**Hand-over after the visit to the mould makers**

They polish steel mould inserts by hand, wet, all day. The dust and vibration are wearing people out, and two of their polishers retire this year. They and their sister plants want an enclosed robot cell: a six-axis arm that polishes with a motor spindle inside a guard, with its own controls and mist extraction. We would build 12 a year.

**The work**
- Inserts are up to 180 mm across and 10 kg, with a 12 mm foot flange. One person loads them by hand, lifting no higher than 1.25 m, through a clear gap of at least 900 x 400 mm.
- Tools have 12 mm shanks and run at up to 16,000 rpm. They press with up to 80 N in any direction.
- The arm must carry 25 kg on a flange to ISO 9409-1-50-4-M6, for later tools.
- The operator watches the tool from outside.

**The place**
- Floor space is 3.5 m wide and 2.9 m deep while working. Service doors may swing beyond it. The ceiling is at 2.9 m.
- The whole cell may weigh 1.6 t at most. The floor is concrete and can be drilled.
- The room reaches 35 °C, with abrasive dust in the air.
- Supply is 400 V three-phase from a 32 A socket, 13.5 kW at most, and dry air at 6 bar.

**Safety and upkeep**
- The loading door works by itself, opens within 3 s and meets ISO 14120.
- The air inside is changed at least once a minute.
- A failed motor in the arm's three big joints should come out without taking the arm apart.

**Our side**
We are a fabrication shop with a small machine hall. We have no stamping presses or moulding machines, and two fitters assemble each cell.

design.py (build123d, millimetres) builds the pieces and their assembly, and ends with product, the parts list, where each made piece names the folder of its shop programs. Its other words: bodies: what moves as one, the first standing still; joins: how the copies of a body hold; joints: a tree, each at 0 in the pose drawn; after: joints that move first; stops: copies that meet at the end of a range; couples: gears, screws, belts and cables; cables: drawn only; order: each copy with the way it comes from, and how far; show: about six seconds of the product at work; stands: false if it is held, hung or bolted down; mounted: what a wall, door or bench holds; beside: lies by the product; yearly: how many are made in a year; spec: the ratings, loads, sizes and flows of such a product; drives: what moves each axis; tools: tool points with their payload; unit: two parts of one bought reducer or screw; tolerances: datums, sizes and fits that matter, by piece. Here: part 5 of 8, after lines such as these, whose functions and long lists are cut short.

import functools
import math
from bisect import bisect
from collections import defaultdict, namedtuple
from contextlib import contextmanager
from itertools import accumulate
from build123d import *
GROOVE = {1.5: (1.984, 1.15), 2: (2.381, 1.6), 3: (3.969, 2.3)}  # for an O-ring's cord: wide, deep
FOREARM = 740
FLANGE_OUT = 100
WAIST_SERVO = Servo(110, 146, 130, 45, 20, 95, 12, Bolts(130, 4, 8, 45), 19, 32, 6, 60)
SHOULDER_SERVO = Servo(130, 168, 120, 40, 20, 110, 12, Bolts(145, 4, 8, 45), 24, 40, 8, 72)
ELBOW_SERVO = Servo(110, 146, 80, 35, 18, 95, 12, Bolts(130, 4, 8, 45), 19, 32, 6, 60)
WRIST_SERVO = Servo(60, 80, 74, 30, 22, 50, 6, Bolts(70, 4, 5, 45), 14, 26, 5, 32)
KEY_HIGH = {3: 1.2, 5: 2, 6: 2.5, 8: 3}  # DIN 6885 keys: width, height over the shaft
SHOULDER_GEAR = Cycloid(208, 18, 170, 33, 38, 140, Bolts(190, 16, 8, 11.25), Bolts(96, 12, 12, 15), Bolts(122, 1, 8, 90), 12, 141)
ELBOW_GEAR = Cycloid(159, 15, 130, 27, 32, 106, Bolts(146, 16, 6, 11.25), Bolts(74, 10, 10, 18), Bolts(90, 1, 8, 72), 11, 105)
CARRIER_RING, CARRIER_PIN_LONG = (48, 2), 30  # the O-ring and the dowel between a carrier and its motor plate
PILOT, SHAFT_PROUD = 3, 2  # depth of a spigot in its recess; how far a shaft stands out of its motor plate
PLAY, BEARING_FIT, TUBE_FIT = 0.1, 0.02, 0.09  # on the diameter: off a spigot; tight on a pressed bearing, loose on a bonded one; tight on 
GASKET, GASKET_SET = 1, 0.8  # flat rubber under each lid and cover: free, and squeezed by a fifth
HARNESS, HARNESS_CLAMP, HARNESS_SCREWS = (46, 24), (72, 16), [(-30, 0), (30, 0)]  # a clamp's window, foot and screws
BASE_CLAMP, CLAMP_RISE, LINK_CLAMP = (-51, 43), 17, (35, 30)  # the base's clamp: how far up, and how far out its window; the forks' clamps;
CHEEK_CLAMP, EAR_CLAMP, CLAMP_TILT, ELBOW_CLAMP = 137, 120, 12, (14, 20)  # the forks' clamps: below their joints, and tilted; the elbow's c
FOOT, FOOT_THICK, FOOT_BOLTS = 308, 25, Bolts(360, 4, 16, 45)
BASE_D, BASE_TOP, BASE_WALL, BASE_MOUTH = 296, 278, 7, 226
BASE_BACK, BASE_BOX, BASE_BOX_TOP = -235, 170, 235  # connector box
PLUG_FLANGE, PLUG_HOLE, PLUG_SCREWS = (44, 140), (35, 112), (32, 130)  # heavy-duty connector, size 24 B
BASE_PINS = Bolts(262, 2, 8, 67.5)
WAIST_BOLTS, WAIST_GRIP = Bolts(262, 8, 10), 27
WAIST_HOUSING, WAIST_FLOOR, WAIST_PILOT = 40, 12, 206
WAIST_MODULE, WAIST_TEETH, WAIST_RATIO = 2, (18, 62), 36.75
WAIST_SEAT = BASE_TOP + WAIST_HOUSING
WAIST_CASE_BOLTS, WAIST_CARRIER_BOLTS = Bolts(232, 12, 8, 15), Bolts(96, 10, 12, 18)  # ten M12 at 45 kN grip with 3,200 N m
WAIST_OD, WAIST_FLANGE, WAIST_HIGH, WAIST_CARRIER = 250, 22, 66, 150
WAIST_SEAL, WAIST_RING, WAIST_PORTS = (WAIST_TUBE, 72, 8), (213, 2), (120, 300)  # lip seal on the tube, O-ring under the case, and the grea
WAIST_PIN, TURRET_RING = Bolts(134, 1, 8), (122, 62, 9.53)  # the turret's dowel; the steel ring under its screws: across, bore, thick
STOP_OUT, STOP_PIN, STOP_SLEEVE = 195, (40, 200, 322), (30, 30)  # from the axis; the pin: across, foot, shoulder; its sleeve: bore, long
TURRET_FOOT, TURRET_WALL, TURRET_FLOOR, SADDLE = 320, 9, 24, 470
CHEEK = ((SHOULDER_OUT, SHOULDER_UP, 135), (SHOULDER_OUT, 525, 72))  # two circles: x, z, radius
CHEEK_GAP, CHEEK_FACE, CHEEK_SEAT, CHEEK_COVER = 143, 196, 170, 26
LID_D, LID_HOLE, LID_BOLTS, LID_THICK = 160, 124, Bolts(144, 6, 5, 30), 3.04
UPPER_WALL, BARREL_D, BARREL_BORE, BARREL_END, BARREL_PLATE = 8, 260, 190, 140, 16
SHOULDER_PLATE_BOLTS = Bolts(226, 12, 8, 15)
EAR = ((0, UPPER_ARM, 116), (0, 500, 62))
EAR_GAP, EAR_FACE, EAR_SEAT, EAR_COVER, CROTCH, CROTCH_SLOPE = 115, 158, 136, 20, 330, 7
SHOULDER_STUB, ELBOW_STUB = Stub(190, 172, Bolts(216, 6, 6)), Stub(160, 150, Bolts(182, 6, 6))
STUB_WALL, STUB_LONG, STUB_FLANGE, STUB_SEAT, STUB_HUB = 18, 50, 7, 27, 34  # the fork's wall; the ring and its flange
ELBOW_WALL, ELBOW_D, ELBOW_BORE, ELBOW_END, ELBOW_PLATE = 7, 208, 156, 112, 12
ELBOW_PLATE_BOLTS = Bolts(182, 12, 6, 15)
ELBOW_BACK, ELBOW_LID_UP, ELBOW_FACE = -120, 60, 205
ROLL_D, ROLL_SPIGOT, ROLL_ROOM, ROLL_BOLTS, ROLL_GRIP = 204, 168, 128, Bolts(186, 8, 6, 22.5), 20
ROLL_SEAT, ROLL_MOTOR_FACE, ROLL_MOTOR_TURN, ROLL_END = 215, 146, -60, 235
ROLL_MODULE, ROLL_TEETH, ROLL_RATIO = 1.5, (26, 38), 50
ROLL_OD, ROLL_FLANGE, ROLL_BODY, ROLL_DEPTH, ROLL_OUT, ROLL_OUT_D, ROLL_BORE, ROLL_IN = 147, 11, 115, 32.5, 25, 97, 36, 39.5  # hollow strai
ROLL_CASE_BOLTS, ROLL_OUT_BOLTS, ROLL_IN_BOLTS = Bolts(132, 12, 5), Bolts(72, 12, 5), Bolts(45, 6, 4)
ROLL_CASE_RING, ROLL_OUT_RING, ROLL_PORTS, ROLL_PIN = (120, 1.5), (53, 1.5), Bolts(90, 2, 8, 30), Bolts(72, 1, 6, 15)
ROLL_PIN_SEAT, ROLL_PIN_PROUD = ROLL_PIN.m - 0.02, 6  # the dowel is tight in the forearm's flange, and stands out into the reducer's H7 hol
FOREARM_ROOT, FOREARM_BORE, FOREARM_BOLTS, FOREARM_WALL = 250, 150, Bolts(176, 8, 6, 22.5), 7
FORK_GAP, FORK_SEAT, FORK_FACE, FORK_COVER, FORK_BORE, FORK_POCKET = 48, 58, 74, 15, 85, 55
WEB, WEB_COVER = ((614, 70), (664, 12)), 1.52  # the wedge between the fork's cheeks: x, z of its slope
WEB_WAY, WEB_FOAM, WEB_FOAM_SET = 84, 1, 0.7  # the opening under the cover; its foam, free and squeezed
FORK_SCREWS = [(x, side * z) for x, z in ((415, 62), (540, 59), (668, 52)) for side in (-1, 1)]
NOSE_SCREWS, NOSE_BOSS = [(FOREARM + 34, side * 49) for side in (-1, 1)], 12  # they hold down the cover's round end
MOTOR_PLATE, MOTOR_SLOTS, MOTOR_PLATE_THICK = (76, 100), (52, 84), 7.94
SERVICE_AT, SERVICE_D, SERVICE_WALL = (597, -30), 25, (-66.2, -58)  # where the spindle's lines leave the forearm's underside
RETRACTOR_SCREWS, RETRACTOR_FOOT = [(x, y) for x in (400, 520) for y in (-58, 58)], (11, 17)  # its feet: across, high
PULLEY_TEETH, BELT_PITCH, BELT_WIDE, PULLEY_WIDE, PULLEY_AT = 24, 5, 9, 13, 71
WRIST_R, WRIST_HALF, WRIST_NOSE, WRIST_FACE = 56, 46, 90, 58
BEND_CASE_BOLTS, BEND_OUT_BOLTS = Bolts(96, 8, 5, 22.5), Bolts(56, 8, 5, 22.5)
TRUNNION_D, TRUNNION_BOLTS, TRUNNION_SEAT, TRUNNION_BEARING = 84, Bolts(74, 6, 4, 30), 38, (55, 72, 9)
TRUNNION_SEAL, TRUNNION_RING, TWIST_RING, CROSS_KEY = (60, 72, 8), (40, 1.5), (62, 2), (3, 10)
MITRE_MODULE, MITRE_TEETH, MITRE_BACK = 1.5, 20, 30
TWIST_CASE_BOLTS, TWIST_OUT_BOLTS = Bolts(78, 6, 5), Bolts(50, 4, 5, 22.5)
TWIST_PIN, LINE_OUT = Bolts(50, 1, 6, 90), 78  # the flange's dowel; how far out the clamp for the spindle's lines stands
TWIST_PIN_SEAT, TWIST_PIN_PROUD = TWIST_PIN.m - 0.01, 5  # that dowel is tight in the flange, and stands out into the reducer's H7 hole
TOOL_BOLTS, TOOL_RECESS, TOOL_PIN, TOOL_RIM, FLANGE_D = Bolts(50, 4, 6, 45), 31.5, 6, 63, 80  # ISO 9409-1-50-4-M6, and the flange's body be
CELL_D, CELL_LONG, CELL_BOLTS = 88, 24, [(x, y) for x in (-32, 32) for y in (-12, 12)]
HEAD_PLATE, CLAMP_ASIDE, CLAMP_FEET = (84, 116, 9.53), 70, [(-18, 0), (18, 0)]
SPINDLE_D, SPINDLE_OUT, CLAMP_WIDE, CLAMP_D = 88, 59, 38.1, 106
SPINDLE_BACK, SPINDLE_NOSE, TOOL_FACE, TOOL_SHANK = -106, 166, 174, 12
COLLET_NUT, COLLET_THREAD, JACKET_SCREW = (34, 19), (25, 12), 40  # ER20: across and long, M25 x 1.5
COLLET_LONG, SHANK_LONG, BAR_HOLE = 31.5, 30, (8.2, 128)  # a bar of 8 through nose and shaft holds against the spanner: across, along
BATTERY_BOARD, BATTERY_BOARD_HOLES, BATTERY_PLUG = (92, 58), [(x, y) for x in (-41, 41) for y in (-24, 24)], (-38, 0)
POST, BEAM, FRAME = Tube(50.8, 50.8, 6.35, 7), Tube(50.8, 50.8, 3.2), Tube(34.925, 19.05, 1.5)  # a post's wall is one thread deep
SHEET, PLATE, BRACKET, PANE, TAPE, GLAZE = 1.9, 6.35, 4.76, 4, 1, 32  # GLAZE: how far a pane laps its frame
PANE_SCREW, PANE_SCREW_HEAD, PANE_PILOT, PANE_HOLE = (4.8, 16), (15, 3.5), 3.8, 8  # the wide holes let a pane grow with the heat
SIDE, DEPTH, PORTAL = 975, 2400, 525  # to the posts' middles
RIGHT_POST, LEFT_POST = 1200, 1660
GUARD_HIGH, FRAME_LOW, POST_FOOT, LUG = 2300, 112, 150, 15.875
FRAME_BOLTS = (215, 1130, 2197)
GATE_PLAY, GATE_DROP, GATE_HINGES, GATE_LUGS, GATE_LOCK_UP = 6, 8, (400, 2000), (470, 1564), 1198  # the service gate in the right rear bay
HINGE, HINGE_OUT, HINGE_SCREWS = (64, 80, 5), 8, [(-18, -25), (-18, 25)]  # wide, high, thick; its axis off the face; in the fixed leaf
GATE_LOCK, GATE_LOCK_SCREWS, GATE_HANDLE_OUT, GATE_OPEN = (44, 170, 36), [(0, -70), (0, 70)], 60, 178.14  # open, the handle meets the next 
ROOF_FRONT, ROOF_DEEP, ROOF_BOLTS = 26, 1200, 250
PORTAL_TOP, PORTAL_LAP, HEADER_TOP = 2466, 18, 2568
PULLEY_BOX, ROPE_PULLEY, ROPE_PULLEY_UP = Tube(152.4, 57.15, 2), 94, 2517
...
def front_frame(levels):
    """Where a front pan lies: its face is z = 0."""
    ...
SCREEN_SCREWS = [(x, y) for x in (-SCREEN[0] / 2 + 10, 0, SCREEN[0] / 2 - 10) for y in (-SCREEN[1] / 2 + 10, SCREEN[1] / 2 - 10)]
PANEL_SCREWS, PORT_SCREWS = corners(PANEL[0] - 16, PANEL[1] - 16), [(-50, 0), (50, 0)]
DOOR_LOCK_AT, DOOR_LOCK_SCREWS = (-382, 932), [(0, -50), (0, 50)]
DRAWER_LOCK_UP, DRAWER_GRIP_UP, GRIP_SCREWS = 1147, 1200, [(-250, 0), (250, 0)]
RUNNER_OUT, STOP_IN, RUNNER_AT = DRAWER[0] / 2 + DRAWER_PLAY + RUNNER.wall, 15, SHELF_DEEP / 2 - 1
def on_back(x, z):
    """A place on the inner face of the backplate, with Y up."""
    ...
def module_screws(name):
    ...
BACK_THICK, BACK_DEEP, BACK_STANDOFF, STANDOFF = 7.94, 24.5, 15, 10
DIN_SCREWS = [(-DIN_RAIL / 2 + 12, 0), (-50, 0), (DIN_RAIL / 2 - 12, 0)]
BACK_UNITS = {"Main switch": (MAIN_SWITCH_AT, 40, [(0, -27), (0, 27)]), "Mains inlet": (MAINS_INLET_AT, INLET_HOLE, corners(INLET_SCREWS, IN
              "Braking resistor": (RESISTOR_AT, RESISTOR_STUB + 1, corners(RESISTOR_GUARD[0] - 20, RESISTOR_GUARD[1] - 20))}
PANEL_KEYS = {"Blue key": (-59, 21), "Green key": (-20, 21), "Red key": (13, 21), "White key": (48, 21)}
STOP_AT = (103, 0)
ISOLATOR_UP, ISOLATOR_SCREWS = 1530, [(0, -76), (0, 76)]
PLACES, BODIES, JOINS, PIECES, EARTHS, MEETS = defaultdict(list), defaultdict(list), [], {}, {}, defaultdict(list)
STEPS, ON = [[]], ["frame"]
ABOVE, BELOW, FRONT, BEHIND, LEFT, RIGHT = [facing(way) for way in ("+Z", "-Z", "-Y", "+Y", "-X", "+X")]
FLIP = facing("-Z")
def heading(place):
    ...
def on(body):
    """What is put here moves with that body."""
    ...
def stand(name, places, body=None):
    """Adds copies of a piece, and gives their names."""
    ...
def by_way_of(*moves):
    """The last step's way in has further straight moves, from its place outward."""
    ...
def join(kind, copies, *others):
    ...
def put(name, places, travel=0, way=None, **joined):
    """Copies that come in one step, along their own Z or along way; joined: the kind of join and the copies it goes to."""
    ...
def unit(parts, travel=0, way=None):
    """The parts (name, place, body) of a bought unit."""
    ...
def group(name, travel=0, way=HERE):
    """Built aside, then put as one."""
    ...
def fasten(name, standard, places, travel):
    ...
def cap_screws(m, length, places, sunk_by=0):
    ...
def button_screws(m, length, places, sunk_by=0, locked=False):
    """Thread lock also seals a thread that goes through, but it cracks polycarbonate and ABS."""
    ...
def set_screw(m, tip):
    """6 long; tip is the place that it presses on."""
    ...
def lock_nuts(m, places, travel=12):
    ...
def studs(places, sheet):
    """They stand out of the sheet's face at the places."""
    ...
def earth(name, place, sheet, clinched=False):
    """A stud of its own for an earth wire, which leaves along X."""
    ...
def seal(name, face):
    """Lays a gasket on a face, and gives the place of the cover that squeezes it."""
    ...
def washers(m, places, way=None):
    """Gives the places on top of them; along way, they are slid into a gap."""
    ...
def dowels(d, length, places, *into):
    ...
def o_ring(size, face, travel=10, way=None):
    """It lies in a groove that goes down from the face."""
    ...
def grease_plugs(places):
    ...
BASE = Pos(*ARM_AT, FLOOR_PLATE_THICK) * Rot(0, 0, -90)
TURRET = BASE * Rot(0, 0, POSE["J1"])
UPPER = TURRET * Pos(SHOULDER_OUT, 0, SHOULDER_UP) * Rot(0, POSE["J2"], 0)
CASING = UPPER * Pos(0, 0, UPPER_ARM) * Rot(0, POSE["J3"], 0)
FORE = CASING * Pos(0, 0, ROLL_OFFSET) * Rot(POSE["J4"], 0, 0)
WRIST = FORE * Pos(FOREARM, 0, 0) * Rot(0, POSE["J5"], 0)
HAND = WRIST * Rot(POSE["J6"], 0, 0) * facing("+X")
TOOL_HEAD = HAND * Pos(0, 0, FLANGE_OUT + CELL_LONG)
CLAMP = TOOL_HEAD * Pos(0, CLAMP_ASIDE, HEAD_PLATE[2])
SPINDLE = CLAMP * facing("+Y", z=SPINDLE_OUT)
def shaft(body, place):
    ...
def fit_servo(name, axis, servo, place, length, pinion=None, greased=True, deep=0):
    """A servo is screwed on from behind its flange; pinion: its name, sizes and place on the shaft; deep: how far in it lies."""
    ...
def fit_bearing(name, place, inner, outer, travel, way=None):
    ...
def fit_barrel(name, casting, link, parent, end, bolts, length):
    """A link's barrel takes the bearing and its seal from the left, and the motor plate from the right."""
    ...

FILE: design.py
def close_joint(name, axis, parent, joint, child, link, gear, stub, servo, gap, seat, end, lengths):
    """The reducer goes in through the fork's right side, the stub ring through its left, and the motor through the ring, as it does when it is changed."""
    case, carrier = [place * facing("-Z", z=-seat) for place in (joint, link * JOINT)]
    with on(child), group(f"{axis} reducer", 130, case):
        _, held, _ = unit([(f"{name} reducer case", case, parent), (f"{name} reducer carrier", carrier), (f"{name} reducer input", carrier, f"{axis} rotor")])
        o_ring(CARRIER_RING, carrier * facing("-Z", z=-gear.inward), 30)
        dowels(gear.pin.m, CARRIER_PIN_LONG, each(ring(carrier, gear.pin, CARRIER_PIN_LONG / 2 - gear.inward), FLIP), held)
        grease_plugs(carrier_ports(gear, carrier))
    with on(parent):
        cap_screws(gear.case_bolts.m, lengths[0], ring(case, gear.case_bolts, gear.flange))
        flange = joint * Pos(0, 0, gap + STUB_WALL)
        put(f"{name} stub ring", flange, 90, press=[f"{name} bearing inner ring-1"])
        cap_screws(stub.bolts.m, 20, ring(flange, stub.bolts, STUB_FLANGE))
    with on(child):
        cap_screws(gear.carrier_bolts.m, lengths[1], ring(carrier, gear.carrier_bolts, gear.seat), gear.outward)
        fit_servo(f"{name} servo", axis, servo, link * JOINT * facing("-Z", z=servo.reach - SHAFT_PROUD - end), 25, deep=end + gap + STUB_WALL)
    with on(f"{axis} rotor"):
        cap_screws(6, 30, [carrier * Pos(0, 0, SHAFT_PROUD + PILOT - gear.inward + 15)], 2 * gear.outward)


def fit_side_covers(name, link, circles, face, clamp):
    """The harness is clamped under the left one."""
    x, z, _ = circles[0]
    put("Harness clamp", link * clamp, 50)
    cap_screws(5, 16, spots(link * clamp, HARNESS_SCREWS, 8), 2 * CLAMP_RISE)
    for side in (-1, 1):
        put(f"{name} cover", seal(f"{name} gasket", link * Pos(x, side * face, z) * Rot(0, 0, 90 + 90 * side) * FRONT), 40)
        cap_screws(5, 16, [link * place for place in on_side(side, face + GASKET_SET + 7, pear_screws(circles, 7))], 10)


def fit_round_lid(face, clamp=None):
    lid = seal("Lid gasket", face)
    if clamp:
        with group("elbow lid", 70, lid):
            put("Elbow lid", lid)
            put("Link clamp", lid * Pos(*clamp) * FLIP, 10)
            button_screws(6, 12, spots(lid * Pos(*clamp), LINK_SCREWS, LID_THICK), locked=True)
    else:
        put("Round lid", lid, 20)
    button_screws(5, 12, ring(lid, LID_BOLTS, LID_THICK), locked=True)


def fit_board(name, place, points):
    """On standoffs, with its parts away from the sheet at place."""
    put("Board standoff", spots(place, points), 10)
    put(name, place * Pos(0, 0, STANDOFF), 10)
    button_screws(3, 6, spots(place, points, STANDOFF + 1.6), locked=True)


def fit_pulley(name, place, tip):
    put(name, place, 30)
    set_screw(4, place * facing("+X", tip, 0, PULLEY_WIDE / 2))


def build_base():
    earth("arm", BASE * Pos(-120, 185) * Rot(0, 0, 90), put("Floor plate", BASE * Pos(0, 0, -FLOOR_PLATE_THICK)))
    base, = put("Base", BASE, 20)
    cap_screws(16, 50, ring(BASE, FOOT_BOLTS, FOOT_THICK))
    top, seat = BASE * Pos(0, 0, BASE_TOP), Pos(0, 0, WAIST_SEAT)
    dowels(8, 30, ring(top, BASE_PINS, -13), base)
    with group("J1 motor", 240):
        housing = put("Waist housing", top)
        put("Waist tube", top, 50, press=housing)
        fit_servo("Waist servo", "J1", WAIST_SERVO, BASE * WAIST_MOTOR, 25, ("Waist pinion", WAIST_PINION, 4))
        grease_plugs([top * place for place in WAIST_PLUGS])
    cap_screws(10, 40, [top * Pos(0, 0, WAIST_GRIP) * place for place in WAIST_SCREWS], WAIST_HOUSING - WAIST_GRIP)
    gear = BASE * seat * Rot(0, 0, 180 / WAIST_TEETH[1])
    o_ring(WAIST_RING, BASE * seat * FLIP, 120, ABOVE)
    with group("J1 reducer", 120):  # the dowel is pressed on the bench, with a ring under the carrier
        _, carrier, _ = unit([("Waist reducer case", BASE * seat), ("Waist reducer carrier", TURRET * seat, "turret"), ("Waist centre gear", gear, shaft("J1 input", gear))])
        with on("turret"):
            dowels(WAIST_PIN.m, 30, ring(TURRET, WAIST_PIN, TURRET_SEAT - 14), carrier)
    cap_screws(8, 35, ring(BASE * seat, WAIST_CASE_BOLTS, WAIST_FLANGE))
    stop = BASE * Pos(-STOP_OUT, 0)
    put("Stop sleeve", stop * Pos(0, 0, STOP_PIN[2]), STOP_SLEEVE[1] + 5, glue=put("Waist stop", stop, 70))
    cap_screws(8, 25, [BASE * STOP_SCREW * Pos(0, 0, 25 + BASE_BACK + STOP_OUT + (STOP_PIN[0] - PLAY) / 2)])  # its tip holds the pin
    with on("turret"):
        put("Waist seal", TURRET * Pos(0, 0, TURRET_SEAT - WAIST_SEAL[2]), 40, press=[carrier])
    plate = seal("Connector gasket", BASE * BASE_REAR)
    with group("connector plate", 80, plate):
        put("Connector plate", plate)
        put("Base harness clamp", plate * BASE_CLAMP_AT * FLIP, 10)
        button_screws(5, 12, spots(plate * BASE_CLAMP_AT, HARNESS_SCREWS, BRACKET), locked=True)
    cap_screws(6, 16, spots(plate, BASE_SCREWS, BRACKET))
    for plug in spots(plate, BASE_PLUGS, BRACKET):
        put("Base connector", plug, 25)
        button_screws(4, 8, spots(plug, corners(*PLUG_SCREWS), 4), locked=True)


def build_shoulder():
    with on("turret"):
        put("Turret", TURRET, 110)
        floor = TURRET * Pos(0, 0, TURRET_SEAT + TURRET_FLOOR)
        put("Turret ring", floor, 400)
        cap_screws(WAIST_CARRIER_BOLTS.m, 50, ring(floor, WAIST_CARRIER_BOLTS, TURRET_RING[2]), 40)
        fit_round_lid(TURRET * Pos(0, 0, SADDLE))
    with on("upper arm"), group("upper arm", 320, UPPER):
        casting, = put("Upper arm", UPPER)
        fit_barrel("Shoulder", casting, UPPER, "turret", BARREL_END, SHOULDER_PLATE_BOLTS, 20)
        put("Link clamp", UPPER * LINK_CLAMP_AT, PAD_FACE - PAD_THICK - LINK_CLAMP[0] + 12)
        by_way_of([200 * v for v in heading(UPPER * HATCH_AT)])
        cap_screws(6, 35, [UPPER * place for place in on_side(1, PAD_FACE, CLAMP_PAD)])
        hatch = seal("Battery gasket", UPPER * HATCH_AT)
        with group("battery lid", 50, hatch):
            put("Battery lid", hatch)
            fit_board("Battery board", hatch * FLIP, BATTERY_BOARD_HOLES)
        button_screws(5, 10, spots(hatch, HATCH_SCREWS, LID_THICK), locked=True)
    close_joint("Shoulder", "J2", "turret", TURRET * SHOULDER, "upper arm", UPPER, SHOULDER_GEAR, SHOULDER_STUB, SHOULDER_SERVO, CHEEK_GAP, CHEEK_SEAT, BARREL_END, (35, 65))
    with on("turret"):
        fit_side_covers("Cheek", TURRET, CHEEK, CHEEK_FACE, CHEEK_CLAMP_AT)


def build_elbow():
    roll = CASING * ROLL
    motor, seat = roll * ROLL_MOTOR * Rot(0, 0, 180), roll * Pos(0, 0, ROLL_SEAT)
    wave = seat * Rot(0, 0, ROLL_MOTOR_TURN + 180 / ROLL_TEETH[1])
    with on("elbow"), group("elbow", 260, UPPER):
        casting, = put("Elbow", CASING)
        fit_barrel("Elbow", casting, CASING, "upper arm", ELBOW_END, ELBOW_PLATE_BOLTS, 16)
        with group("J4 drive", 200, roll):
            housing = put("Roll housing", roll)
            put("Roll seal", roll * facing("-Z", z=ROLL_WALL), 90, roll, press=housing)
            grease_plugs([roll * place for place in ROLL_PLUGS])
            fit_servo("Wrist servo", "J4", WRIST_SERVO, motor, 16, ("Roll pinion", ROLL_PINION, 5.5))
            o_ring(ROLL_CASE_RING, seat * FLIP, 30, roll)
            with group("J4 reducer", 90, roll):
                unit([("Roll reducer housing", seat), ("Roll reducer output", FORE * facing("+X", ROLL_SEAT), "forearm"), ("Roll wave generator", wave, shaft("J4 input", wave))])
                with on("J4 input"):
                    put("Roll wheel", wave * Pos(0, 0, -ROLL_IN - 12), 10, wave * FLIP)
                    cap_screws(4, 16, ring(wave * facing("-Z", z=-ROLL_IN - 12), ROLL_IN_BOLTS))
            cap_screws(5, 20, ring(seat, ROLL_CASE_BOLTS, ROLL_FLANGE), 10)
        cap_screws(6, 30, ring(roll, ROLL_BOLTS, ELBOW_FACE + ROLL_GRIP), 10)
        put("Face seal", roll * Pos(0, 0, ROLL_LIP_SEAT), 20, press=housing)
        fit_round_lid(CASING * ELBOW_REAR, ELBOW_CLAMP)
    close_joint("Elbow", "J3", "upper arm", UPPER * ELBOW, "elbow", CASING, ELBOW_GEAR, ELBOW_STUB, ELBOW_SERVO, EAR_GAP, EAR_SEAT, ELBOW_END, (30, 60))
    with on("upper arm"):
        fit_side_covers("Ear", UPPER, EAR, EAR_FACE, EAR_CLAMP_AT)


def belt_side(side, x):
    """On the seat of a belt's room, with X along the forearm and Z outward."""
    return FORE * facing("+Y" if side > 0 else "-Y", x, side * FORK_SEAT)


def build_forearm():
    roll = FORE * facing("+X")
    with on("forearm"):
        o_ring(ROLL_OUT_RING, roll * Pos(0, 0, ROLL_FACE))
        with group("forearm", 120, roll):
            put("Service grommet", FORE * Pos(*SERVICE_AT), 20, FORE * FLIP, snap=put("Forearm", FORE))
            with group("forearm flange", 15, roll * FLIP):  # the dowel is pressed on the bench, so no press bears on the reducer's bearing
                flange = put("Forearm flange", roll)
                dowels(ROLL_PIN.m, 16, each(ring(roll, ROLL_PIN, ROLL_FACE + 16 - ROLL_PIN_PROUD), FLIP), *flange)
            cap_screws(6, 16, ring(roll * facing("-Z", z=FOREARM_ROOT - 6), FOREARM_BOLTS), 8)
            put("Roll tube", roll, 25, roll * FLIP, press=flange)
        cap_screws(5, 20, ring(roll, ROLL_OUT_BOLTS, FOREARM_ROOT + 4))
        for axis, side, x in (("J5", -1, BEND_MOTOR), ("J6", 1, TWIST_MOTOR)):
            plate = belt_side(side, x)
            with group(f"{axis} motor", 160, plate):
                put("Belt motor plate", plate)
                motor = plate * Rot(0, 0, 90 * side)  # J5's socket looks to the web's opening, J6's to its own window
                fit_servo("Wrist servo", axis, WRIST_SERVO, motor, 14, greased=False)
                with on(f"{axis} rotor"):
                    fit_pulley("Keyed pulley", motor * Pos(0, 0, PULLEY_AT - FORK_SEAT), WRIST_SERVO.shaft / 2 + KEY_HIGH[5])
            cap_screws(5, 20, washers(5, spots(plate, corners(*MOTOR_SLOTS), MOTOR_PLATE_THICK)))
        put("Web cover", FORE, 60, roll, glue=put("Web seal", FORE, 60, roll))
        button_screws(4, 8, [FORE * place * Pos(0, 0, WEB_FOAM_SET + WEB_COVER) for place in WEB_SCREWS], locked=True)
        put("Retractor", FORE, 20, FORE * FLIP)
        cap_screws(5, 25, [FORE * foot * Pos(0, 0, RETRACTOR_FOOT[1]) for foot in RETRACTOR_FEET])

def build_wrist():
    cross, twist, bend = WRIST * JOINT, WRIST * TWIST, belt_side(-1, FOREARM)
    with on("wrist"):
        with group("wrist", 130, FORE * RIGHT):
            put("Wrist", WRIST)
            grease_plugs([WRIST * place for place in WRIST_PLUGS])
    with on("forearm"):
        unit([("Bend reducer housing", bend), ("Bend reducer output", WRIST * facing("-Y", y=-FORK_SEAT), "wrist"), ("Bend wave generator", bend, shaft("J5 input", bend))], 60)
        cap_screws(5, 16, ring(bend, BEND_CASE_BOLTS, 8))
    with on("wrist"):
        cap_screws(5, 20, [WRIST * place for place in BEND_SCREWS], 70)
        o_ring(TRUNNION_RING, cross * Pos(0, 0, TRUNNION_SEAT), 50)
        with group("cross shaft", 80, cross):
            trunnion = put("Trunnion", cross)
            rings = [fit_bearing("Cross bearing", cross * Pos(0, 0, MITRE_BACK), shaft("cross shaft", cross), "wrist", 12, cross * FLIP)]
            with on("cross shaft"):
                spindle = put("Cross shaft", cross, 70)
            rings += [fit_bearing("Cross bearing", cross * Pos(0, 0, CROSS_COLLAR[1]), "cross shaft", "wrist", 30)]
            join("glue", [outer for _, outer in rings], *trunnion)
            join("glue", spindle, *[inner for inner, _ in rings])
            with on("cross shaft"):
                put("Key", [cross * Pos(KEY_TOP, 0, z) for z in CROSS_KEYS], 10, cross * RIGHT, glue=spindle)
                put("Mitre gear", cross, 25, cross * FLIP)
                set_screw(4, cross * facing("+X", KEY_TOP, 0, MITRE_SCREW))
        cap_screws(4, 10, ring(cross, TRUNNION_BOLTS, TRUNNION_SEAT + 3.5), 25)
        with on("forearm"):
            with group("J5 bearing", 50, cross):
                housing = put("Bearing housing", FORE * BEND)
                put("Trunnion seal", FORE * BEND * Pos(0, 0, FORK_GAP), 15, cross * FLIP, press=housing)
                inner, outer = fit_bearing("Trunnion bearing", cross * Pos(0, 0, BEARING_AT), "wrist", "forearm", 15)
            cap_screws(5, 16, ring(belt_side(1, FOREARM), BEND_CASE_BOLTS, BEARING_END - FORK_SEAT))
        join("glue", [outer], *housing)
        join("press", [inner], *trunnion)
        o_ring(TWIST_RING, twist * FLIP, 20, twist)
        pinion_turn = Rot(0, 0, 180 / MITRE_TEETH)
        with group("J6 reducer", 60, twist):
            unit([("Twist reducer case", twist), ("Twist reducer output", HAND * Pos(0, 0, WRIST_FACE), "flange"), ("Twist reducer input", twist * pinion_turn, shaft("J6 input", twist))])
            with on("J6 input"):
                put("Mitre gear", WRIST * RIGHT * pinion_turn, 25, twist * FLIP)
                set_screw(4, WRIST * RIGHT * pinion_turn * facing("+X", KEY_TOP, 0, MITRE_SCREW))
        cap_screws(5, 25, ring(twist, TWIST_CASE_BOLTS, 17), 10)
    with on("J5 input"):
        fit_pulley("Keyed pulley", bend * Pos(0, 0, PULLEY_AT - FORK_SEAT), WRIST_SERVO.shaft / 2 + KEY_HIGH[5])
    with on("cross shaft"):
        fit_pulley("Cross pulley", cross * Pos(0, 0, PULLEY_AT), KEY_TOP)
    with on("forearm"):
        for name, side, x in (("Bend belt", -1, BEND_MOTOR), ("Twist belt", 1, TWIST_MOTOR)):
            # a closed belt is laid over its pulleys, and tightened by its motor's plate
            STEPS[-1].append({"put": stand(name, belt_side(side, x) * Pos(0, 0, PULLEY_AT + PULLEY_WIDE / 2 - FORK_SEAT)), "in_place": "wound"})
            put("Fork cover", seal("Fork gasket", belt_side(side, FOREARM) * Pos(0, 0, FORK_FACE - FORK_SEAT)), 30)
            cap_screws(4, 12, [FORE * place for place in on_side(side, FORK_FACE + GASKET_SET + 4, FORK_SCREWS + NOSE_SCREWS)], 6)


def build_tool_head():
    face = HAND * Pos(0, 0, FLANGE_OUT)
    with on("flange"):
        with group("tool flange", 10, HAND):  # its dowels are pressed on the bench, so no press bears on the wrist's bearings
            flange, = put("Tool flange", HAND)
            dowels(TWIST_PIN.m, 16, each(ring(HAND, TWIST_PIN, TWIST_FACE + 16 - TWIST_PIN_PROUD), FLIP), flange)
            dowels(TOOL_PIN, 16, [face * Pos(TOOL_BOLTS.pcd / 2, 0, -10)], flange)
        put("Line holder", HAND, 20, clamp=[flange])
        cap_screws(5, 14, ring(face, TWIST_OUT_BOLTS, -5.5), 6)
        put("Load cell", face, 15)
        cap_screws(6, 20, ring(face, TOOL_BOLTS, 10), CELL_LONG - 10)
        with group("tool head", 20, face):
            put("Head plate", TOOL_HEAD)
            clamp = put("Spindle clamp", CLAMP, 10)
            cap_screws(8, 20, each(spots(CLAMP, CLAMP_FEET, -HEAD_PLATE[2]), FLIP))
        cap_screws(6, 20, spots(TOOL_HEAD, CELL_BOLTS, HEAD_PLATE[2]))
        body, _ = unit([("Spindle body", SPINDLE), ("Spindle shaft", SPINDLE, "spindle")], TOOL_FACE + CLAMP_WIDE, SPINDLE * FLIP)
        join("clamp", clamp, body)
        cap_screws(6, 30, [CLAMP * place for place in CLAMP_SCREWS])
        jacket = SPINDLE * Pos(0, 0, CLAMP_WIDE / 2) * Rot(0, 0, 60)
        put("Spindle jacket", jacket, TOOL_FACE)
        set_screw(5, jacket * facing("+X", SPINDLE_D / 2, 0, JACKET_SCREW))
    with on("spindle"):
        collet = put("Collet", SPINDLE, 35)
        put("Disc tool", SPINDLE * Pos(0, 0, TOOL_FACE), SHANK_LONG + 5, clamp=collet)


# ---------------------------------------------------------------- table, tank and tool stand
ALONG_X = Rot(0, 0, 90) * FRONT  # a tube along X with its Y up; or a plate that looks to +X
TABLE = Pos(*TABLE_AT, TRAY_LOW + SHEET + TABLE_HUB[1])


def build_table():
    with group("table frame", 20):
        beams = []
        for k in range(4):
            turn = Pos(*BED_AT) * Rot(0, 0, 90 * k)
            beams += put(("Bed side", "Bed end")[k % 2], turn * facing("-Y", (BED[k % 2] - BED_BEAM.w) / 2, 0, BED_BEAM.h / 2), 20 * bool(k), turn * RIGHT, weld=beams[-1:] + beams[:k // 3])
        plate = put("Bed plate", Pos(*BED_AT, BED_BEAM.h), 20, weld=beams)
        bearers = []
        for y in LEGS_Y:
            legs = put("Table leg", [Pos(x, y) for x in LEGS_X], 20, weld=plate)
            bearers += put("Bearer", Pos(TRAY_AT[0] + 20, y, TRAY_LOW - BEARER.h / 2) * ALONG_X, 20, ABOVE, weld=legs)
        put("Table beam", Pos(*TABLE_AT, TRAY_LOW), 40, weld=bearers)
        earth("table", Pos(LEGS_X[1], BED_AT[1] + 260, BED_TOP) * Rot(0, 0, 90), plate)
    with group("tray", 70):
        pan = put("Tray", Pos(*TRAY_AT, TRAY_LOW))
        for turn in (0, 180):
            put("Tray end", Pos(*TRAY_AT, TRAY_LOW) * Rot(0, 0, turn) * Pos(TRAY[0] / 2 - SHEET, 0) * ALONG_X, 20, weld=pan)
        drain = Pos(*TRAY_DRAIN, TRAY_LOW + SHEET)
        spigot = put("Drain spigot", drain, 20, BELOW, weld=pan)
        put("Hose clip", drain, 40, BELOW, clamp=spigot)
        nozzle, gland = spots(HERE, TRAY_FEEDS, TRAY_LOW + SHEET)
        put("Coolant nozzle", nozzle * Rot(0, 0, 14), 40)
        put("Gland", gland, 12)
        put("Gland nut", each([nozzle, gland], facing("-Z", z=-SHEET)), 40)
    hub = TABLE * Pos(0, 0, -TABLE_HUB[1])
    put("Hub ring", hub * Pos(0, 0, GROOVE[HUB_RING[1]][1] / 2), 70)
    put("Table hub", hub, 70)
    cap_screws(10, 40, each(spots(hub, HUB_SCREWS, -SHEET - BEARER.h), FLIP))
    put("Table", TABLE, 50)
    cap_screws(10, 20, spots(TABLE, TABLE_SCREWS, TABLE_GRIP), 12)
    work = TABLE * Pos(*WORK_AT, TABLE_THICK)
    put("Workpiece", work, 20)
    clamps = [work * Rot(0, 0, turn) * Pos(2 * TABLE_GRID, 0) for turn in (-90, 90)]
    put("Toe clamp", clamps, 30)
    cap_screws(8, 35, each(clamps, Pos(0, 0, TOE_CLAMP[-1][1])))
    put("Tool setter", TABLE * Pos(*SETTER_AT, TABLE_THICK), 20)
    over_table = [0, 0, 150]
    for k, name in enumerate(("Side screen", "Rear screen", "Side screen", "Front screen")):
        wall = Pos(*TRAY_AT) * Rot(0, 0, 90 * k) * Pos(TRAY[k % 2] / 2 - SHEET - SCREEN_THICK, 0, SCREEN_LOW) * ALONG_X
        bolts = spots(wall, [(x, SCREEN_SCREW_UP - SCREEN_LOW) for x in screen_screws(TRAY[1 - k % 2])])
        put(name, wall, 40, ABOVE)
        button_screws(5, 25, each(bolts, Pos(0, 0, SCREEN_THICK + SHEET)))
        put("Screen sleeve", bolts, 26, wall * FLIP)
        by_way_of(over_table)
        put("Screen strip", [wall * facing("-Z", x, SCREEN_SCREW_UP - SCREEN_LOW) for x in STRIPS_AT[TRAY[1 - k % 2]]], 20)
        by_way_of(over_table)
        lock_nuts(5, each(bolts, facing("-Z", z=-SCREEN_STRIP[2])), 15)
        by_way_of(over_table)


def build_tank():
    floor, tracks = Pos(*TANK_AT, LID_THICK), []
    for side in (-1, 1):
        track = Pos(TANK_AT[0] + side * SKID_OUT, GUIDE_FRONT)
        with group(f"track {len(tracks) + 1}", 20):
            tracks += put("Tank track", track)
            put("Tank guide", spots(track, [(-GUIDE_OUT, 0), (GUIDE_OUT, 0)], LID_THICK), 20, weld=tracks[-1:])
    with group("tank", 20):
        tank = put("Tank", floor * Pos(0, 0, SKID.h))
        for side, track in zip((-1, 1), tracks):
            put("Skid", floor * facing("-Y", side * SKID_OUT, 0, SKID.h / 2), 20, BELOW, weld=tank, rests=[track])
        put("Tank front", floor * facing("-Y", 0, -TANK[1] / 2, SKID.h), 20, weld=tank)
        back = floor * facing("-Y", 0, TANK[1] / 2 + SHEET, SKID.h)
        drain = back * Pos(*TANK_DRAIN, SHEET)
        spigot = put("Drain spigot", drain, 20, BEHIND, weld=put("Tank back", back, 20, BEHIND, weld=tank))
        put("Drain valve", drain, 40, BEHIND, weld=spigot)
        lid = floor * Pos(0, 0, SKID.h + TANK_HIGH)
        with group("tank lid", 210):
            join("rests", put("Tank lid", lid), *tank)
            put("Coolant filter", lid * Pos(*FILTER_AT, LID_THICK), 20)
            put("Coolant pump", lid * Pos(*PUMP_AT, LID_THICK), 200)
            button_screws(6, 12, each(spots(lid * Pos(*FILTER_AT), FILTER_SCREWS) + ring(lid * Pos(*PUMP_AT), PUMP_SCREWS), FLIP), locked=True)
            hatch = lid * Pos(*TANK_HATCH_AT, LID_THICK)
            cover = put("Tank hatch", hatch, 20)
            button_screws(5, 10, spots(hatch, TANK_HATCH_SCREWS, SHEET), locked=True)
        put("Filler cap", hatch * Pos(0, 0, SHEET), TANK_HIGH, rests=cover)


def build_tool_stand():
    middle, up, top = (sum(STAND_X) / 2, sum(STAND_Y) / 2), STAND_HIGH - STAND_LEG.h / 2, STAND_HIGH + STAND_TOP[2]
    with group("tool stand", 20):
        legs = {}
        for x in STAND_X:
            for y in STAND_Y:
                foot = put("Stand foot", Pos(x, y), 20 * bool(legs), BELOW)
                legs[x, y], = put("Stand leg", Pos(x, y), 20, weld=foot)
            put("Stand rail", Pos(x, middle[1], up) * Rot(0, 0, 180) * FRONT, 50, ABOVE, weld=[legs[x, y] for y in STAND_Y])
        for y in STAND_Y:
            put("Stand tie", Pos(middle[0], y, up) * ALONG_X, 50, ABOVE, weld=[legs[x, y] for x in STAND_X])
        for side in (-1, 1):
            across = Pos(STAND_X[1] + side * FRAME.h / 2, middle[1], 440) * Rot(0, 0, 90 * side) * RIGHT
            put("Stand brace", across * Rot(0, -45, 0), 40, RIGHT if side > 0 else LEFT, weld=[legs[STAND_X[1], y] for y in STAND_Y])
        put("Stand top", Pos(*STAND_TOP_AT, STAND_HIGH), 20, weld=list(legs.values()))
    rack = Pos(*RACK_AT, top)
    holder = put("Tool rack", rack, 20)
    cap_screws(10, 40, [rack * Pos(0, 0, RACK_HIGH)])
    for shape, place in zip(TOOL_HEADS, ring(rack, RACK_TOOLS, RACK_HIGH)):
        put(f"{shape} tool", place, SHANK_LONG + 5, rests=holder)
    put("Dresser", Pos(*DRESSER_AT, top), 15)


# ---------------------------------------------------------------- the guard
POSTS = [("Corner post", -SIDE, 0, 0, (0, 90)), ("Corner post", SIDE, 0, 90, (0, 90)), ("Lock post", SIDE, DEPTH, 0, (270,)), ("Corner post", -SIDE, DEPTH, 270, (0, 90)),
         ("Middle post", SIDE, RIGHT_POST, 90, (0, 180)), ("Middle post", -SIDE, LEFT_POST, 90, (0, 180)), ("Hinge post", 0, DEPTH, 0, (180,)),
         ("Left portal post", -PORTAL, 0, 0, (180,)), ("Right portal post", PORTAL, 0, 0, (0,))]  # piece, x, y, turn, the faces that carry a frame
WALLS = [("Front", -(SIDE + PORTAL) / 2, 0, 0), ("Front", (SIDE + PORTAL) / 2, 0, 0), ("Right", SIDE, RIGHT_POST / 2, 90), ("Right", SIDE, 1.5 * RIGHT_POST, 90), ("Rear", -SIDE / 2, DEPTH, 180),
         ("Left rear", -SIDE, (DEPTH + LEFT_POST) / 2, 270), ("Left front", -SIDE, LEFT_POST / 2, 270)]  # bay, middle, turn; the inside lies to +Y
DUCT = Pos(SIDE - FRAME.h / 2 - TAPE, *DUCT_AT) * ALONG_X
GUIDE_UP = DOOR_LOW + DOOR_GUIDE
PORTAL_LOCK, LEAD_CLIP = Pos(PORTAL, 0) * GUARD_LOCK_AT, facing("+Y", EDGE_CLIP[0], HALF + 24 + BRACKET, GUIDE_UP + EDGE_CLIP[1])
GATE = Pos(SIDE / 2, DEPTH + HALF - FRAME.h / 2, -GATE_DROP) * Rot(0, 0, 180)  # flush with the posts' outer faces
GATE_AXIS, GATE_INSIDE = Pos(HINGE_AT[0], DEPTH + HINGE_AT[1]), DEPTH + HALF - FRAME.h - TAPE - PANE


def build_posts():
    posts = []
    for name, x, y, turn, faces in POSTS:
        place = Pos(x, y) * Rot(0, 0, turn)
        with group(f"post {len(posts) + 1}", 20):
            post = put(name, place)
            foot = put("Post foot", Pos(x, y), 20, BELOW, weld=post)
            if (x, y) == (SIDE, RIGHT_POST):
                earth("guard", Pos(x + 50, y - 50, PLATE) * Rot(0, 0, -90), foot)
            for face in faces:
                put("Frame lug", place * Rot(0, 0, face) * Pos(HALF, 0, FRAME_LOW), 20, place * Rot(0, 0, face) * RIGHT, weld=post)
            for z in GATE_LUGS * (name == "Lock post"):  # the gate shuts on these
                MEETS["gate"] += put("Frame lug", Pos(x - HALF, GATE_INSIDE - 3 - FRAME.h / 2, z) * Rot(0, 0, 180), 20, LEFT, weld=post)
        posts += post
    put("Sill", Pos(0, 0, SILL - HALF) * RIGHT, 60, FRONT, weld=posts[-2:])  # the portal is welded up and coated before it is stood


def glaze(name, place, frame, pane=None):
    """The screws' heads lie inside the guard, so that a pane comes off only from there."""
    glazed = put(pane or f"{name} pane", place * Pos(0, 0, TAPE), 20, glue=put(f"{name} tape", place, 20, glue=frame))
    put("Pane screw", spots(place, pane_screws(name), TAPE + PANE), PANE_SCREW[1] + 1)
    return glazed


def weld_frame(bay, wall, first, second):
    """From its two stiles, each a name and a place."""
    middle = FRAME_LOW + FRAME_HIGH / 2
    stiles = put(*first)
    rails = [put(f"{bay} rail", wall * facing("+X", z=z), 20, wall * RIGHT, weld=stiles)[0] for z in (FRAME_LOW + FRAME.w / 2, middle - FRAME.w / 2, middle + FRAME.w / 2, GUARD_HIGH - FRAME.w / 2)]
    return stiles + put(*second, 20, wall * RIGHT, weld=rails)


def build_walls():
    for k, (bay, x, y, turn) in enumerate(WALLS):
        wall = Pos(x, y) * Rot(0, 0, turn)
        ends = [wall * Rot(0, 0, end) * Pos(-(rail_long(bay) + FRAME.w) / 2, 0) for end in (0, 180)]
        with group(f"wall {k + 1}", 100, wall * FRONT):
            stiles = weld_frame(bay, wall, ("Stile", ends[0]), ("Mirrored stile", ends[1]))
            for up in PANES_UP:
                glazed = glaze(bay, wall * facing("+Y", 0, FRAME.h / 2, up), stiles, "Duct pane" if k == 3 and up == UPPER_PANE_UP else None)
                if k == 0:
                    put("Lamp clip", Pos(*LAMP_AT, LAMP_CLIPS[up == UPPER_PANE_UP]), 20, BEHIND, glue=glazed)
        cap_screws(6, 8, [end * facing("+X", FRAME.wall - FRAME.w / 2, 0, z) for end in ends for z in FRAME_BOLTS], FRAME.w)
    put("Lamp", Pos(*LAMP_AT, LAMP_LOW), 60, BEHIND, snap=["Lamp clip-1", "Lamp clip-2"])


def build_gate():
    """It opens outward, to the tool stand, the tank and the back of the arm."""
    pad = Pos(SIDE - GATE_PAD_AT, DEPTH) * GATE_LOCK_AT
    with on("gate"), group("gate", 100, BEHIND):
        stiles = weld_frame("Gate", GATE, *[("Gate stile", GATE * Pos(side * (rail_long("Gate") + FRAME.w) / 2, 0)) for side in (-1, 1)])
        put("Gate pad", pad, 20, weld=stiles[:1])
        for up in GATE_HINGES:
            _, leaf = unit([("Fixed leaf", GATE_AXIS * Pos(0, 0, up), "frame"), ("Moving leaf", GATE_AXIS * Pos(0, 0, up))], 20, BEHIND)
            join("weld", [leaf], stiles[1])
        for up, z in zip(PANES_UP, GATE_LUGS):
            pane = glaze("Gate", GATE * facing("+Y", 0, FRAME.h / 2, up), stiles)
            MEETS["gate"] += put("Stop buffer", facing("+Y", SIDE - HALF - 24, GATE_INSIDE, z - LUG / 2), 10, FRONT, glue=pane)
    button_screws(6, 12, [Pos(0, DEPTH) * place * Pos(0, 0, HINGE[2]) for up in GATE_HINGES for place in hinge_screws(up)], locked=True)
    lock = Pos(SIDE, DEPTH) * GATE_LOCK_AT
    put("Gate lock", lock, 90)
    cap_screws(5, 14, spots(lock, GATE_LOCK_SCREWS, 8), GATE_LOCK[2])
    with on("gate"):
        put("Gate handle", pad * Pos(0, 0, PLATE), 40)
        button_screws(5, 12, spots(pad, ISOLATOR_SCREWS, PLATE + 6), locked=True)

def build_door():
    for name, levels in FRONT_PANELS.items():
        put(f"{name} panel", facing("+Y", 0, -HALF, sum(levels) / 2), 40, FRONT)
        seats = [facing(way, side * (PORTAL - HALF), PANEL_SCREW_OUT - HALF, z) for side, way in ((1, "-X"), (-1, "+X")) for z in panel_screws(name)]
        button_screws(5, 10, each(washers(5, seats, BEHIND), Pos(0, 0, SHEET)), locked=True)
    unit([("Guard lock", PORTAL_LOCK), ("Lock bolt", PORTAL_LOCK * BOLT_AT, "lock bolt")], 20)
    cap_screws(5, 14, spots(PORTAL_LOCK, GUARD_LOCK_SCREWS, 8), 32)
    cylinder, rail = Pos(CYLINDER_AT, HALF + 20), Pos(PORTAL, HALF)
    unit([("Cylinder barrel", cylinder * Pos(0, 0, CYLINDER_LOW)), ("Cylinder carriage", cylinder * Pos(0, 0, GUIDE_UP), "door")], 20, BEHIND)
    cap_screws(6, 35, on_side(1, HALF + CYLINDER_GRIP, CYLINDER_SCREWS), 12)
    unit([("Guide rail", rail), *[("Guide block", rail * Pos(0, 0, GUIDE_UP + side * RAIL_BLOCKS / 2), "door") for side in (-1, 1)]], 20, BEHIND)
    cap_screws(4, 16, on_side(1, HALF + 9.7, [(PORTAL, z) for z in RAIL_SCREWS]), 6)
    door, top = Pos(0, DOOR_MIDDLE, DOOR_LOW), DOOR_LOW + DOOR_HIGH
    coupling = Pos(CYLINDER_AT + CARRIAGE_FACE, HALF + 20, GUIDE_UP) * ALONG_X
    drive = coupling * Pos(DOOR_BACK - HALF - 20, 0, COUPLING[2])
    with on("door"):
        with group("door", 900):
            left = put("Door stile", door * Pos((FRAME.w - DOOR_WIDE) / 2, 0))
            rails = put("Door rail", [door * facing("-X", z=z) for z in (FRAME.w / 2, DOOR_HIGH - FRAME.w / 2)], 20, RIGHT, weld=left)
            right = put("Door stile", door * Pos((DOOR_WIDE - FRAME.w) / 2, 0), 20, RIGHT, weld=rails)
            put("Carriage plate", drive, 20, BEHIND, weld=left)
            put("Guide bracket", Pos(0, 0, GUIDE_UP), 20, BEHIND, weld=right)
            put("Lock pad", LOCK_PAD_AT, 20, weld=right + rails[:1])
            pads = [door * Pos(side * ROPE_OUT, 0, DOOR_HIGH) for side in (-1, 1)]
            put("Rope pad", pads, 20, weld=rails[1:])
            glaze("Door", door * facing("+Y", 0, FRAME.h / 2, DOOR_HIGH / 2), left + right)
            fasten("Nut M10", "ISO4032 M10", each(pads, Pos(0, 0, ROPE_PAD)), 8)
            put("Rope stud", each(pads, Pos(0, 0, 38)), 51)
        put("Door coupling", coupling, 50, BEHIND)
        cap_screws(6, 16, spots(coupling, CARRIAGE_SCREWS, COUPLING[2]))
        button_screws(6, 12, spots(coupling, COUPLING_SCREWS, COUPLING[2] + BRACKET), locked=True)
        cap_screws(4, 10, on_side(1, HALF + 24 + BRACKET, [(x, GUIDE_UP + z) for x, z in BLOCK_SCREWS]))
        put("Lead clip", LEAD_CLIP, 10)
        button_screws(4, 8, [LEAD_CLIP * Pos(0, 0, 2.4)])
        handle = facing("-Y", 0, DOOR_FRONT, DOOR_LOW + FRAME.w / 2)
        put("Door edge", door * ALONG_X, 20, BELOW, glue=rails[:1] + put("Door handle", handle, 40))
        cap_screws(5, 14, each(spots(handle, HANDLE_HOLES, -FRAME.wall), FLIP), FRAME.h)
        target = LOCK_PAD_AT * Pos(0, 0, LOCK_PAD[2])
        put("Lock target", target, 20)
        cap_screws(6, 20, spots(target, TARGET_SCREWS, 12), 24)
    for name, side in SIDES.items():
        with on(f"{name} weight"), group(f"{name} weight", PORTAL_TOP - WEIGHT_TOP + WEIGHT_LONG + 30):
            upper, lower = Pos(side * PORTAL, 0, WEIGHT_TOP), facing("-Z", side * PORTAL, 0, WEIGHT_TOP - WEIGHT_LONG)
            put("Counterweight", upper)
            put("Weight shoe", upper, 10)
            put("Rope eye", upper * Pos(0, 0, SHOE), 15)
            put("Weight shoe", lower, 10)
            cap_screws(8, 20, washers(8, [lower * Pos(0, 0, SHOE)]))
    with group("header", 40):
        header = put("Header", Pos(0, BOX_Y, HEADER_TOP - HALF) * RIGHT)
        for name, side in (("Left", -1), ("Right", 1)):
            box = put(f"{name} pulley box", Pos(side * BOX_AT, BOX_Y), 20, RIGHT if side > 0 else LEFT, weld=header)
            put("Box cap", Pos(side * BOX_AT, BOX_Y, HEADER_TOP), 20, weld=box)
            axle = facing("+Y", side * (PORTAL - ROPE_PULLEY / 2), BOX_Y, ROPE_PULLEY_UP)
            with group(f"{name.lower()} pulley", 130, BELOW):
                put("Pulley axle", axle)
                with on(shaft(f"{name.lower()} rope pulley", axle)):
                    put("Rope pulley", axle, AXLE[1] + 5)
            button_screws(5, 10, [axle * end * Pos(0, 0, PULLEY_BOX.h / 2) for end in (HERE, FLIP)], locked=True)
    button_screws(6, 12, washers(6, on_side(1, HALF + PULLEY_BOX.wall, [(side * PORTAL + x, z) for side in (-1, 1) for x, z in HEADER_SCREWS])), locked=True)


def build_roof():
    for k in range(2):
        roof = Pos(0, ROOF_FRONT + k * ROOF_DEEP, GUARD_HIGH + FRAME.h / 2)
        with group(f"roof {k + 1}", 30):
            first = put("Roof beam", roof * Pos(0, FRAME.w / 2) * ALONG_X)
            bars = [put("Roof bar", roof * Pos(x, 0) * Rot(0, 0, 180) * FRONT, 20, BEHIND, weld=first)[0] for x in (-SIDE, -FRAME.w / 2, FRAME.w / 2, SIDE)]
            beams = first + put("Roof beam", roof * Pos(0, ROOF_DEEP - FRAME.w / 2) * ALONG_X, 20, BEHIND, weld=bars)
            for side in (-1, 1):
                glaze("Roof", roof * Pos(side * ROOF_WIDE / 4, ROOF_DEEP / 2, FRAME.h / 2), beams)
        for side, stations in ROOF_STATIONS.items():
            bolts = spots(roof, [(side * SIDE, y) for y in stations], FRAME.wall - FRAME.h / 2)
            cap_screws(6, 45, bolts, FRAME.h)
            sleeves = each(bolts, facing("-Z", z=-2 * FRAME.wall))
            put("Roof sleeve", sleeves, 46)
            by_way_of([side * 40, 0, 0], [0, 0, 350])
            lock_nuts(6, each(sleeves, Pos(0, 0, SLEEVES["Roof sleeve"][2])))
            by_way_of([side * 40, 0, 0], [0, 0, 350])


# ---------------------------------------------------------------- the console
CONSOLE = Pos(CONSOLE_AT, 0)
DOOR_PIVOT = CONSOLE * Pos(*PIVOT)
COVER_AT = CONSOLE_DEEP + BACK_THICK + BACK_STANDOFF + SHEET
DOOR_LOCK, DRAWER_LOCK = CONSOLE * on_front(*DOOR_LOCK_AT) * Pos(0, 0, SHEET), CONSOLE * on_front(0, DRAWER_LOCK_UP)
OPEN_BACK, DRAWER_STOPS = [0, CONSOLE_DEEP + 30, 0], []


def fit_backed(name, place, points, *more, sheets=1, travel=90):
    """A unit on a sheet's outside, with its screws from the inside; more: its other parts."""
    copies = unit([(name, place), *more], travel)
    (button_screws if sheets == 1 else cap_screws)(4, 6 + 2 * sheets, each(spots(place, points, -sheets * SHEET), FLIP), 60)
    return copies[:1]


def fit_cam(lock, long):
    """Through the open back; the cam goes on behind its keeper."""
    inward = [60, 0, 0]
    put("Lock cam", lock * Pos(0, 0, -long), 20, lock * FLIP)
    by_way_of(inward, OPEN_BACK)
    seats = washers(5, [lock * facing("-Z", z=-long - CAM[2])])
    by_way_of(inward, OPEN_BACK)
    button_screws(5, 10, seats, locked=True)
    by_way_of(inward, OPEN_BACK)


def inside_front(x, z):
    """A place inside a front pan, with X toward the left."""
    return CONSOLE * on_front(x, z) * Pos(0, 0, -SHEET) * Rot(0, 180, 0)


def fit_in_cabinet(name, place, points):
    copies = fit_backed(name, CONSOLE * place, points)
    by_way_of(OPEN_BACK)
    return copies


def trim_place(side, levels):
    return CONSOLE * Pos(0, -FRONT_DEEP, sum(levels) / 2) * Rot(0, 90 - 90 * side, 0)


def build_cabinet():
    with group("cabinet", 20):
        plinth = put("Plinth", CONSOLE * facing("-Z", 0, CONSOLE_DEEP / 2, PLINTH))
        entry = CONSOLE * Pos(*ENTRY_AT, PLINTH)
        studs(spots(entry, ENTRY_STUDS), plinth)
        put("Chassis", CONSOLE * Pos(0, CONSOLE_DEEP / 2, CASTOR_HIGH), 90, BELOW, weld=plinth)
        put("Entry frame", entry, 20)
        lock_nuts(6, spots(entry, ENTRY_STUDS, 7))
        sides = {}
        for name, side in (("Left", -1), ("Right", 1)):
            with group(f"{name.lower()} side", 40, RIGHT if side > 0 else LEFT):
                sides[side] = put(f"{name} side", CONSOLE * on_wall(side, CONSOLE_DEEP / 2, PLINTH + SIDE_HIGH / 2) * Rot(0, 180, 0), weld=plinth)
                studs([CONSOLE * place for place in on_side(1, CONSOLE_DEEP, [(x, z) for x, z in BACK_SCREWS if x * side > 0])], sides[side])
                runner = Pos(side * RUNNER_OUT, RUNNER_AT, RUNNER_LOW + RUNNER.w / 2) * Rot(0, -90 * side, 0) * FRONT
                put(f"{name} runner", CONSOLE * runner, 40, LEFT if side > 0 else RIGHT, weld=sides[side])
                if side > 0:
                    earth("console", CONSOLE * on_wall(1, 310, 960) * Pos(0, 0, -SHEET) * FLIP, sides[side])
            if side < 0:
                bar = put("Lock bar", CONSOLE * Pos(0, SHEET, LOCK_BAR_LOW), 40, RIGHT)
                for level, z, way in (("Lower", RUNNER_LOW, -1), ("Upper", SHELF_TOP, 1)):
                    with group(f"{level.lower()} shelf", 40, RIGHT):
                        bar += put(f"{level} shelf", CONSOLE * Pos(0, 0, z))
                        studs([CONSOLE * place for place in on_side(1, SHELF_DEEP, [(end * x, z + way * SHELF_LIP / 2) for end in (-1, 1) for x in SHELF_STUDS])], bar[-1:])
        both = sides[-1] + sides[1]
        join("weld", bar, *both)
        join("weld", ["Left runner-1", "Right runner-1"], "Lower shelf-1")
        put("Cabinet sill", CONSOLE * Pos(0, 0, PLINTH), 40, FRONT, weld=plinth)
        roof = put("Console roof", CONSOLE * facing("-Z", 0, CONSOLE_DEEP / 2, CONSOLE_HIGH), 40, ABOVE, weld=both)
        put("Pivot bracket", [DOOR_PIVOT * Pos(0, 0, z) for z in (CABINET_DOOR[0] - BRACKET, CABINET_DOOR[1] + PIVOT_PLAY)], 20, FRONT, weld=sides[1])
        put("Castor", spots(CONSOLE, CASTORS, CASTOR_HIGH), 20, BELOW)
        fit_backed("Intake fan", CONSOLE * on_wall(-1, *INTAKE_AT), VENT_SCREWS, travel=INTAKE_FAN[2] + 10)  # before the console is rolled up to the guard
        by_way_of(OPEN_BACK)
    put("Roof plug", spots(CONSOLE * Pos(0, CONSOLE_DEEP / 2), ROOF_PLUGS, CONSOLE_HIGH), 10, snap=roof)
    buffers = on_side(1, 0, [(14 - WALL, CABINET_DOOR[0] - 3), (14 - WALL, CABINET_DOOR[1] + 3)])
    MEETS["cabinet door"] = ["Cabinet door-1", put("Stop buffer", [CONSOLE * place for place in buffers], 10, FRONT, glue=sides[-1])[0]]
    fit_in_cabinet("Exit filter", on_wall(-1, *EXIT_AT), VENT_SCREWS)
    for at in FANS_AT:
        fit_in_cabinet("Filter fan", on_wall(1, *at), FAN_SCREWS)
    for at, turn in zip(CLEATS_AT, (0, 180)):
        fit_in_cabinet("Cleat", on_wall(1, *at) * Rot(0, 0, turn), PAIR)
    fit_in_cabinet("Air filter", on_wall(1, *AIR_FILTER_AT), PAIR)
    pendant = CONSOLE * on_wall(1, *PENDANT_AT)
    holder = fit_in_cabinet("Pendant holder", on_wall(1, *PENDANT_AT), PENDANT_SCREWS)
    join("rests", unit([("Pendant", pendant), ("Pendant screen", pendant), ("Pendant keys", pendant), ("Pendant stop button", pendant * Pos(68, 155, 72))])[:1], *holder)
    STEPS[-1][-1]["path"] = [[0, 0, 63], [20, 0, 0]]
    glands = [CONSOLE * on_wall(1, *at) for at in (AIR_INLET_AT, PENDANT_INLET)]
    put("Gland", glands, 12)
    put("Gland nut", each(glands, facing("-Z", z=-SHEET)), 60)


def build_screen_panel():
    """It hangs by two screw heads in keyholes; two screws that are reached through the drawer's opening hold it down."""
    out, lower, upper = PANEL_LUGS
    keys = CONSOLE * on_front(*PANEL_AT)
    with group("screen panel", PANEL_LIFT):
        panel = put("Screen panel", CONSOLE * front_frame(SCREEN_PANEL))
        put("Panel lug", [CONSOLE * place for place in on_side(1, 0, [(side * out, z) for side in (-1, 1) for z in (lower, upper)])], 30, weld=panel)
        cap_screws(6, 16, [CONSOLE * place for place in on_side(1, SHEET + 0.3, [(-out, upper), (out, upper)])])
        earth("screen panel", inside_front(*PANEL_EARTH), panel, clinched=True)
        for name in ("Left screen trim", "Right screen trim"):
            put(name, trim_place(1, SCREEN_PANEL), 30, FRONT, glue=panel)
        screen = CONSOLE * on_front(0, SCREEN_UP)
        join("glue", fit_backed("Panel PC", screen, SCREEN_SCREWS, ("Display", screen)), "Display-1")
        desk = fit_backed("Operator panel", keys, PANEL_SCREWS, *[(name, keys * Pos(*at, 7)) for name, at in PANEL_KEYS.items()])
        join("press", desk, *[f"{name}-1" for name in PANEL_KEYS])
        put("Stop collar", keys * Pos(*STOP_AT, 7), 10, glue=desk)
        put("Stop button", keys * Pos(*STOP_AT, 8), 25)
        fit_backed("Service port", CONSOLE * on_front(*PORT_AT), PORT_SCREWS)
    by_way_of([0, -100, 0])
    for side in (-1, 1):
        cap_screws(6, 16, [CONSOLE * facing("+Y", side * out, SHEET, lower)])
        by_way_of([-side * 60, 0, 0], OPEN_BACK)


def build_backplate():
    for side in (-1, 1):
        put("Shelf back", CONSOLE * facing("+Y", 0, SHELF_DEEP, (RUNNER_LOW + SHELF_TOP) / 2) * Rot(0, 0, 90 - 90 * side), 30)
        by_way_of([-side * 40, 0, 0], OPEN_BACK)
        seats = washers(6, [CONSOLE * place for place in on_side(1, SHELF_DEEP + SHEET, shelf_studs(side))])
        by_way_of(OPEN_BACK)
        lock_nuts(6, seats, 16)
        by_way_of(OPEN_BACK)
    back = CONSOLE * on_back(0, 0)
    with group("backplate", 200, BEHIND):
        put("Backplate", back)
        for name, (x, z, *_) in MODULES.items():
            put(name, back * Pos(x, z), 20)
            button_screws(5, 10, spots(back * Pos(x, z), module_screws(name), 2), locked=True)
        put("Door regulator", back * Pos(*REGULATOR_AT), 20)
        button_screws(5, 10, spots(back * Pos(*REGULATOR_AT), REGULATOR_SCREWS, 2), locked=True)
        rail = put("DIN rail", back * Pos(0, RAIL_UP), 20)
        button_screws(5, 10, spots(back * Pos(0, RAIL_UP), DIN_SCREWS, 1), locked=True)
        for name, (stations, *_) in RAIL_PARTS.items():
            put(name, [back * Pos(x, RAIL_UP) for x in stations], 20, snap=rail)
        fit_board("Brake board", back * Pos(*BRAKE_BOARD_AT), BRAKE_BOARD_HOLES)
    posts = [CONSOLE * place for place in on_side(1, CONSOLE_DEEP + BACK_THICK, BACK_SCREWS)]
    put("Cover standoff", posts, 12)
    with group("back cover", 80, BEHIND):
        cover = put("Back cover", CONSOLE * facing("-Y", 0, COVER_AT, PLINTH + SIDE_HIGH / 2))
        earth("back cover", CONSOLE * facing("-Y", COVER_EARTH[0], COVER_AT - SHEET, COVER_EARTH[1]), cover, clinched=True)
        for name, ((x, z), _, points) in BACK_UNITS.items():
            fit_backed(name, CONSOLE * Pos(x, COVER_AT, z) * Rot(0, 0, 180) * FRONT, points)
    cap_screws(6, 8, each(posts, Pos(0, 0, BACK_STANDOFF + SHEET)))
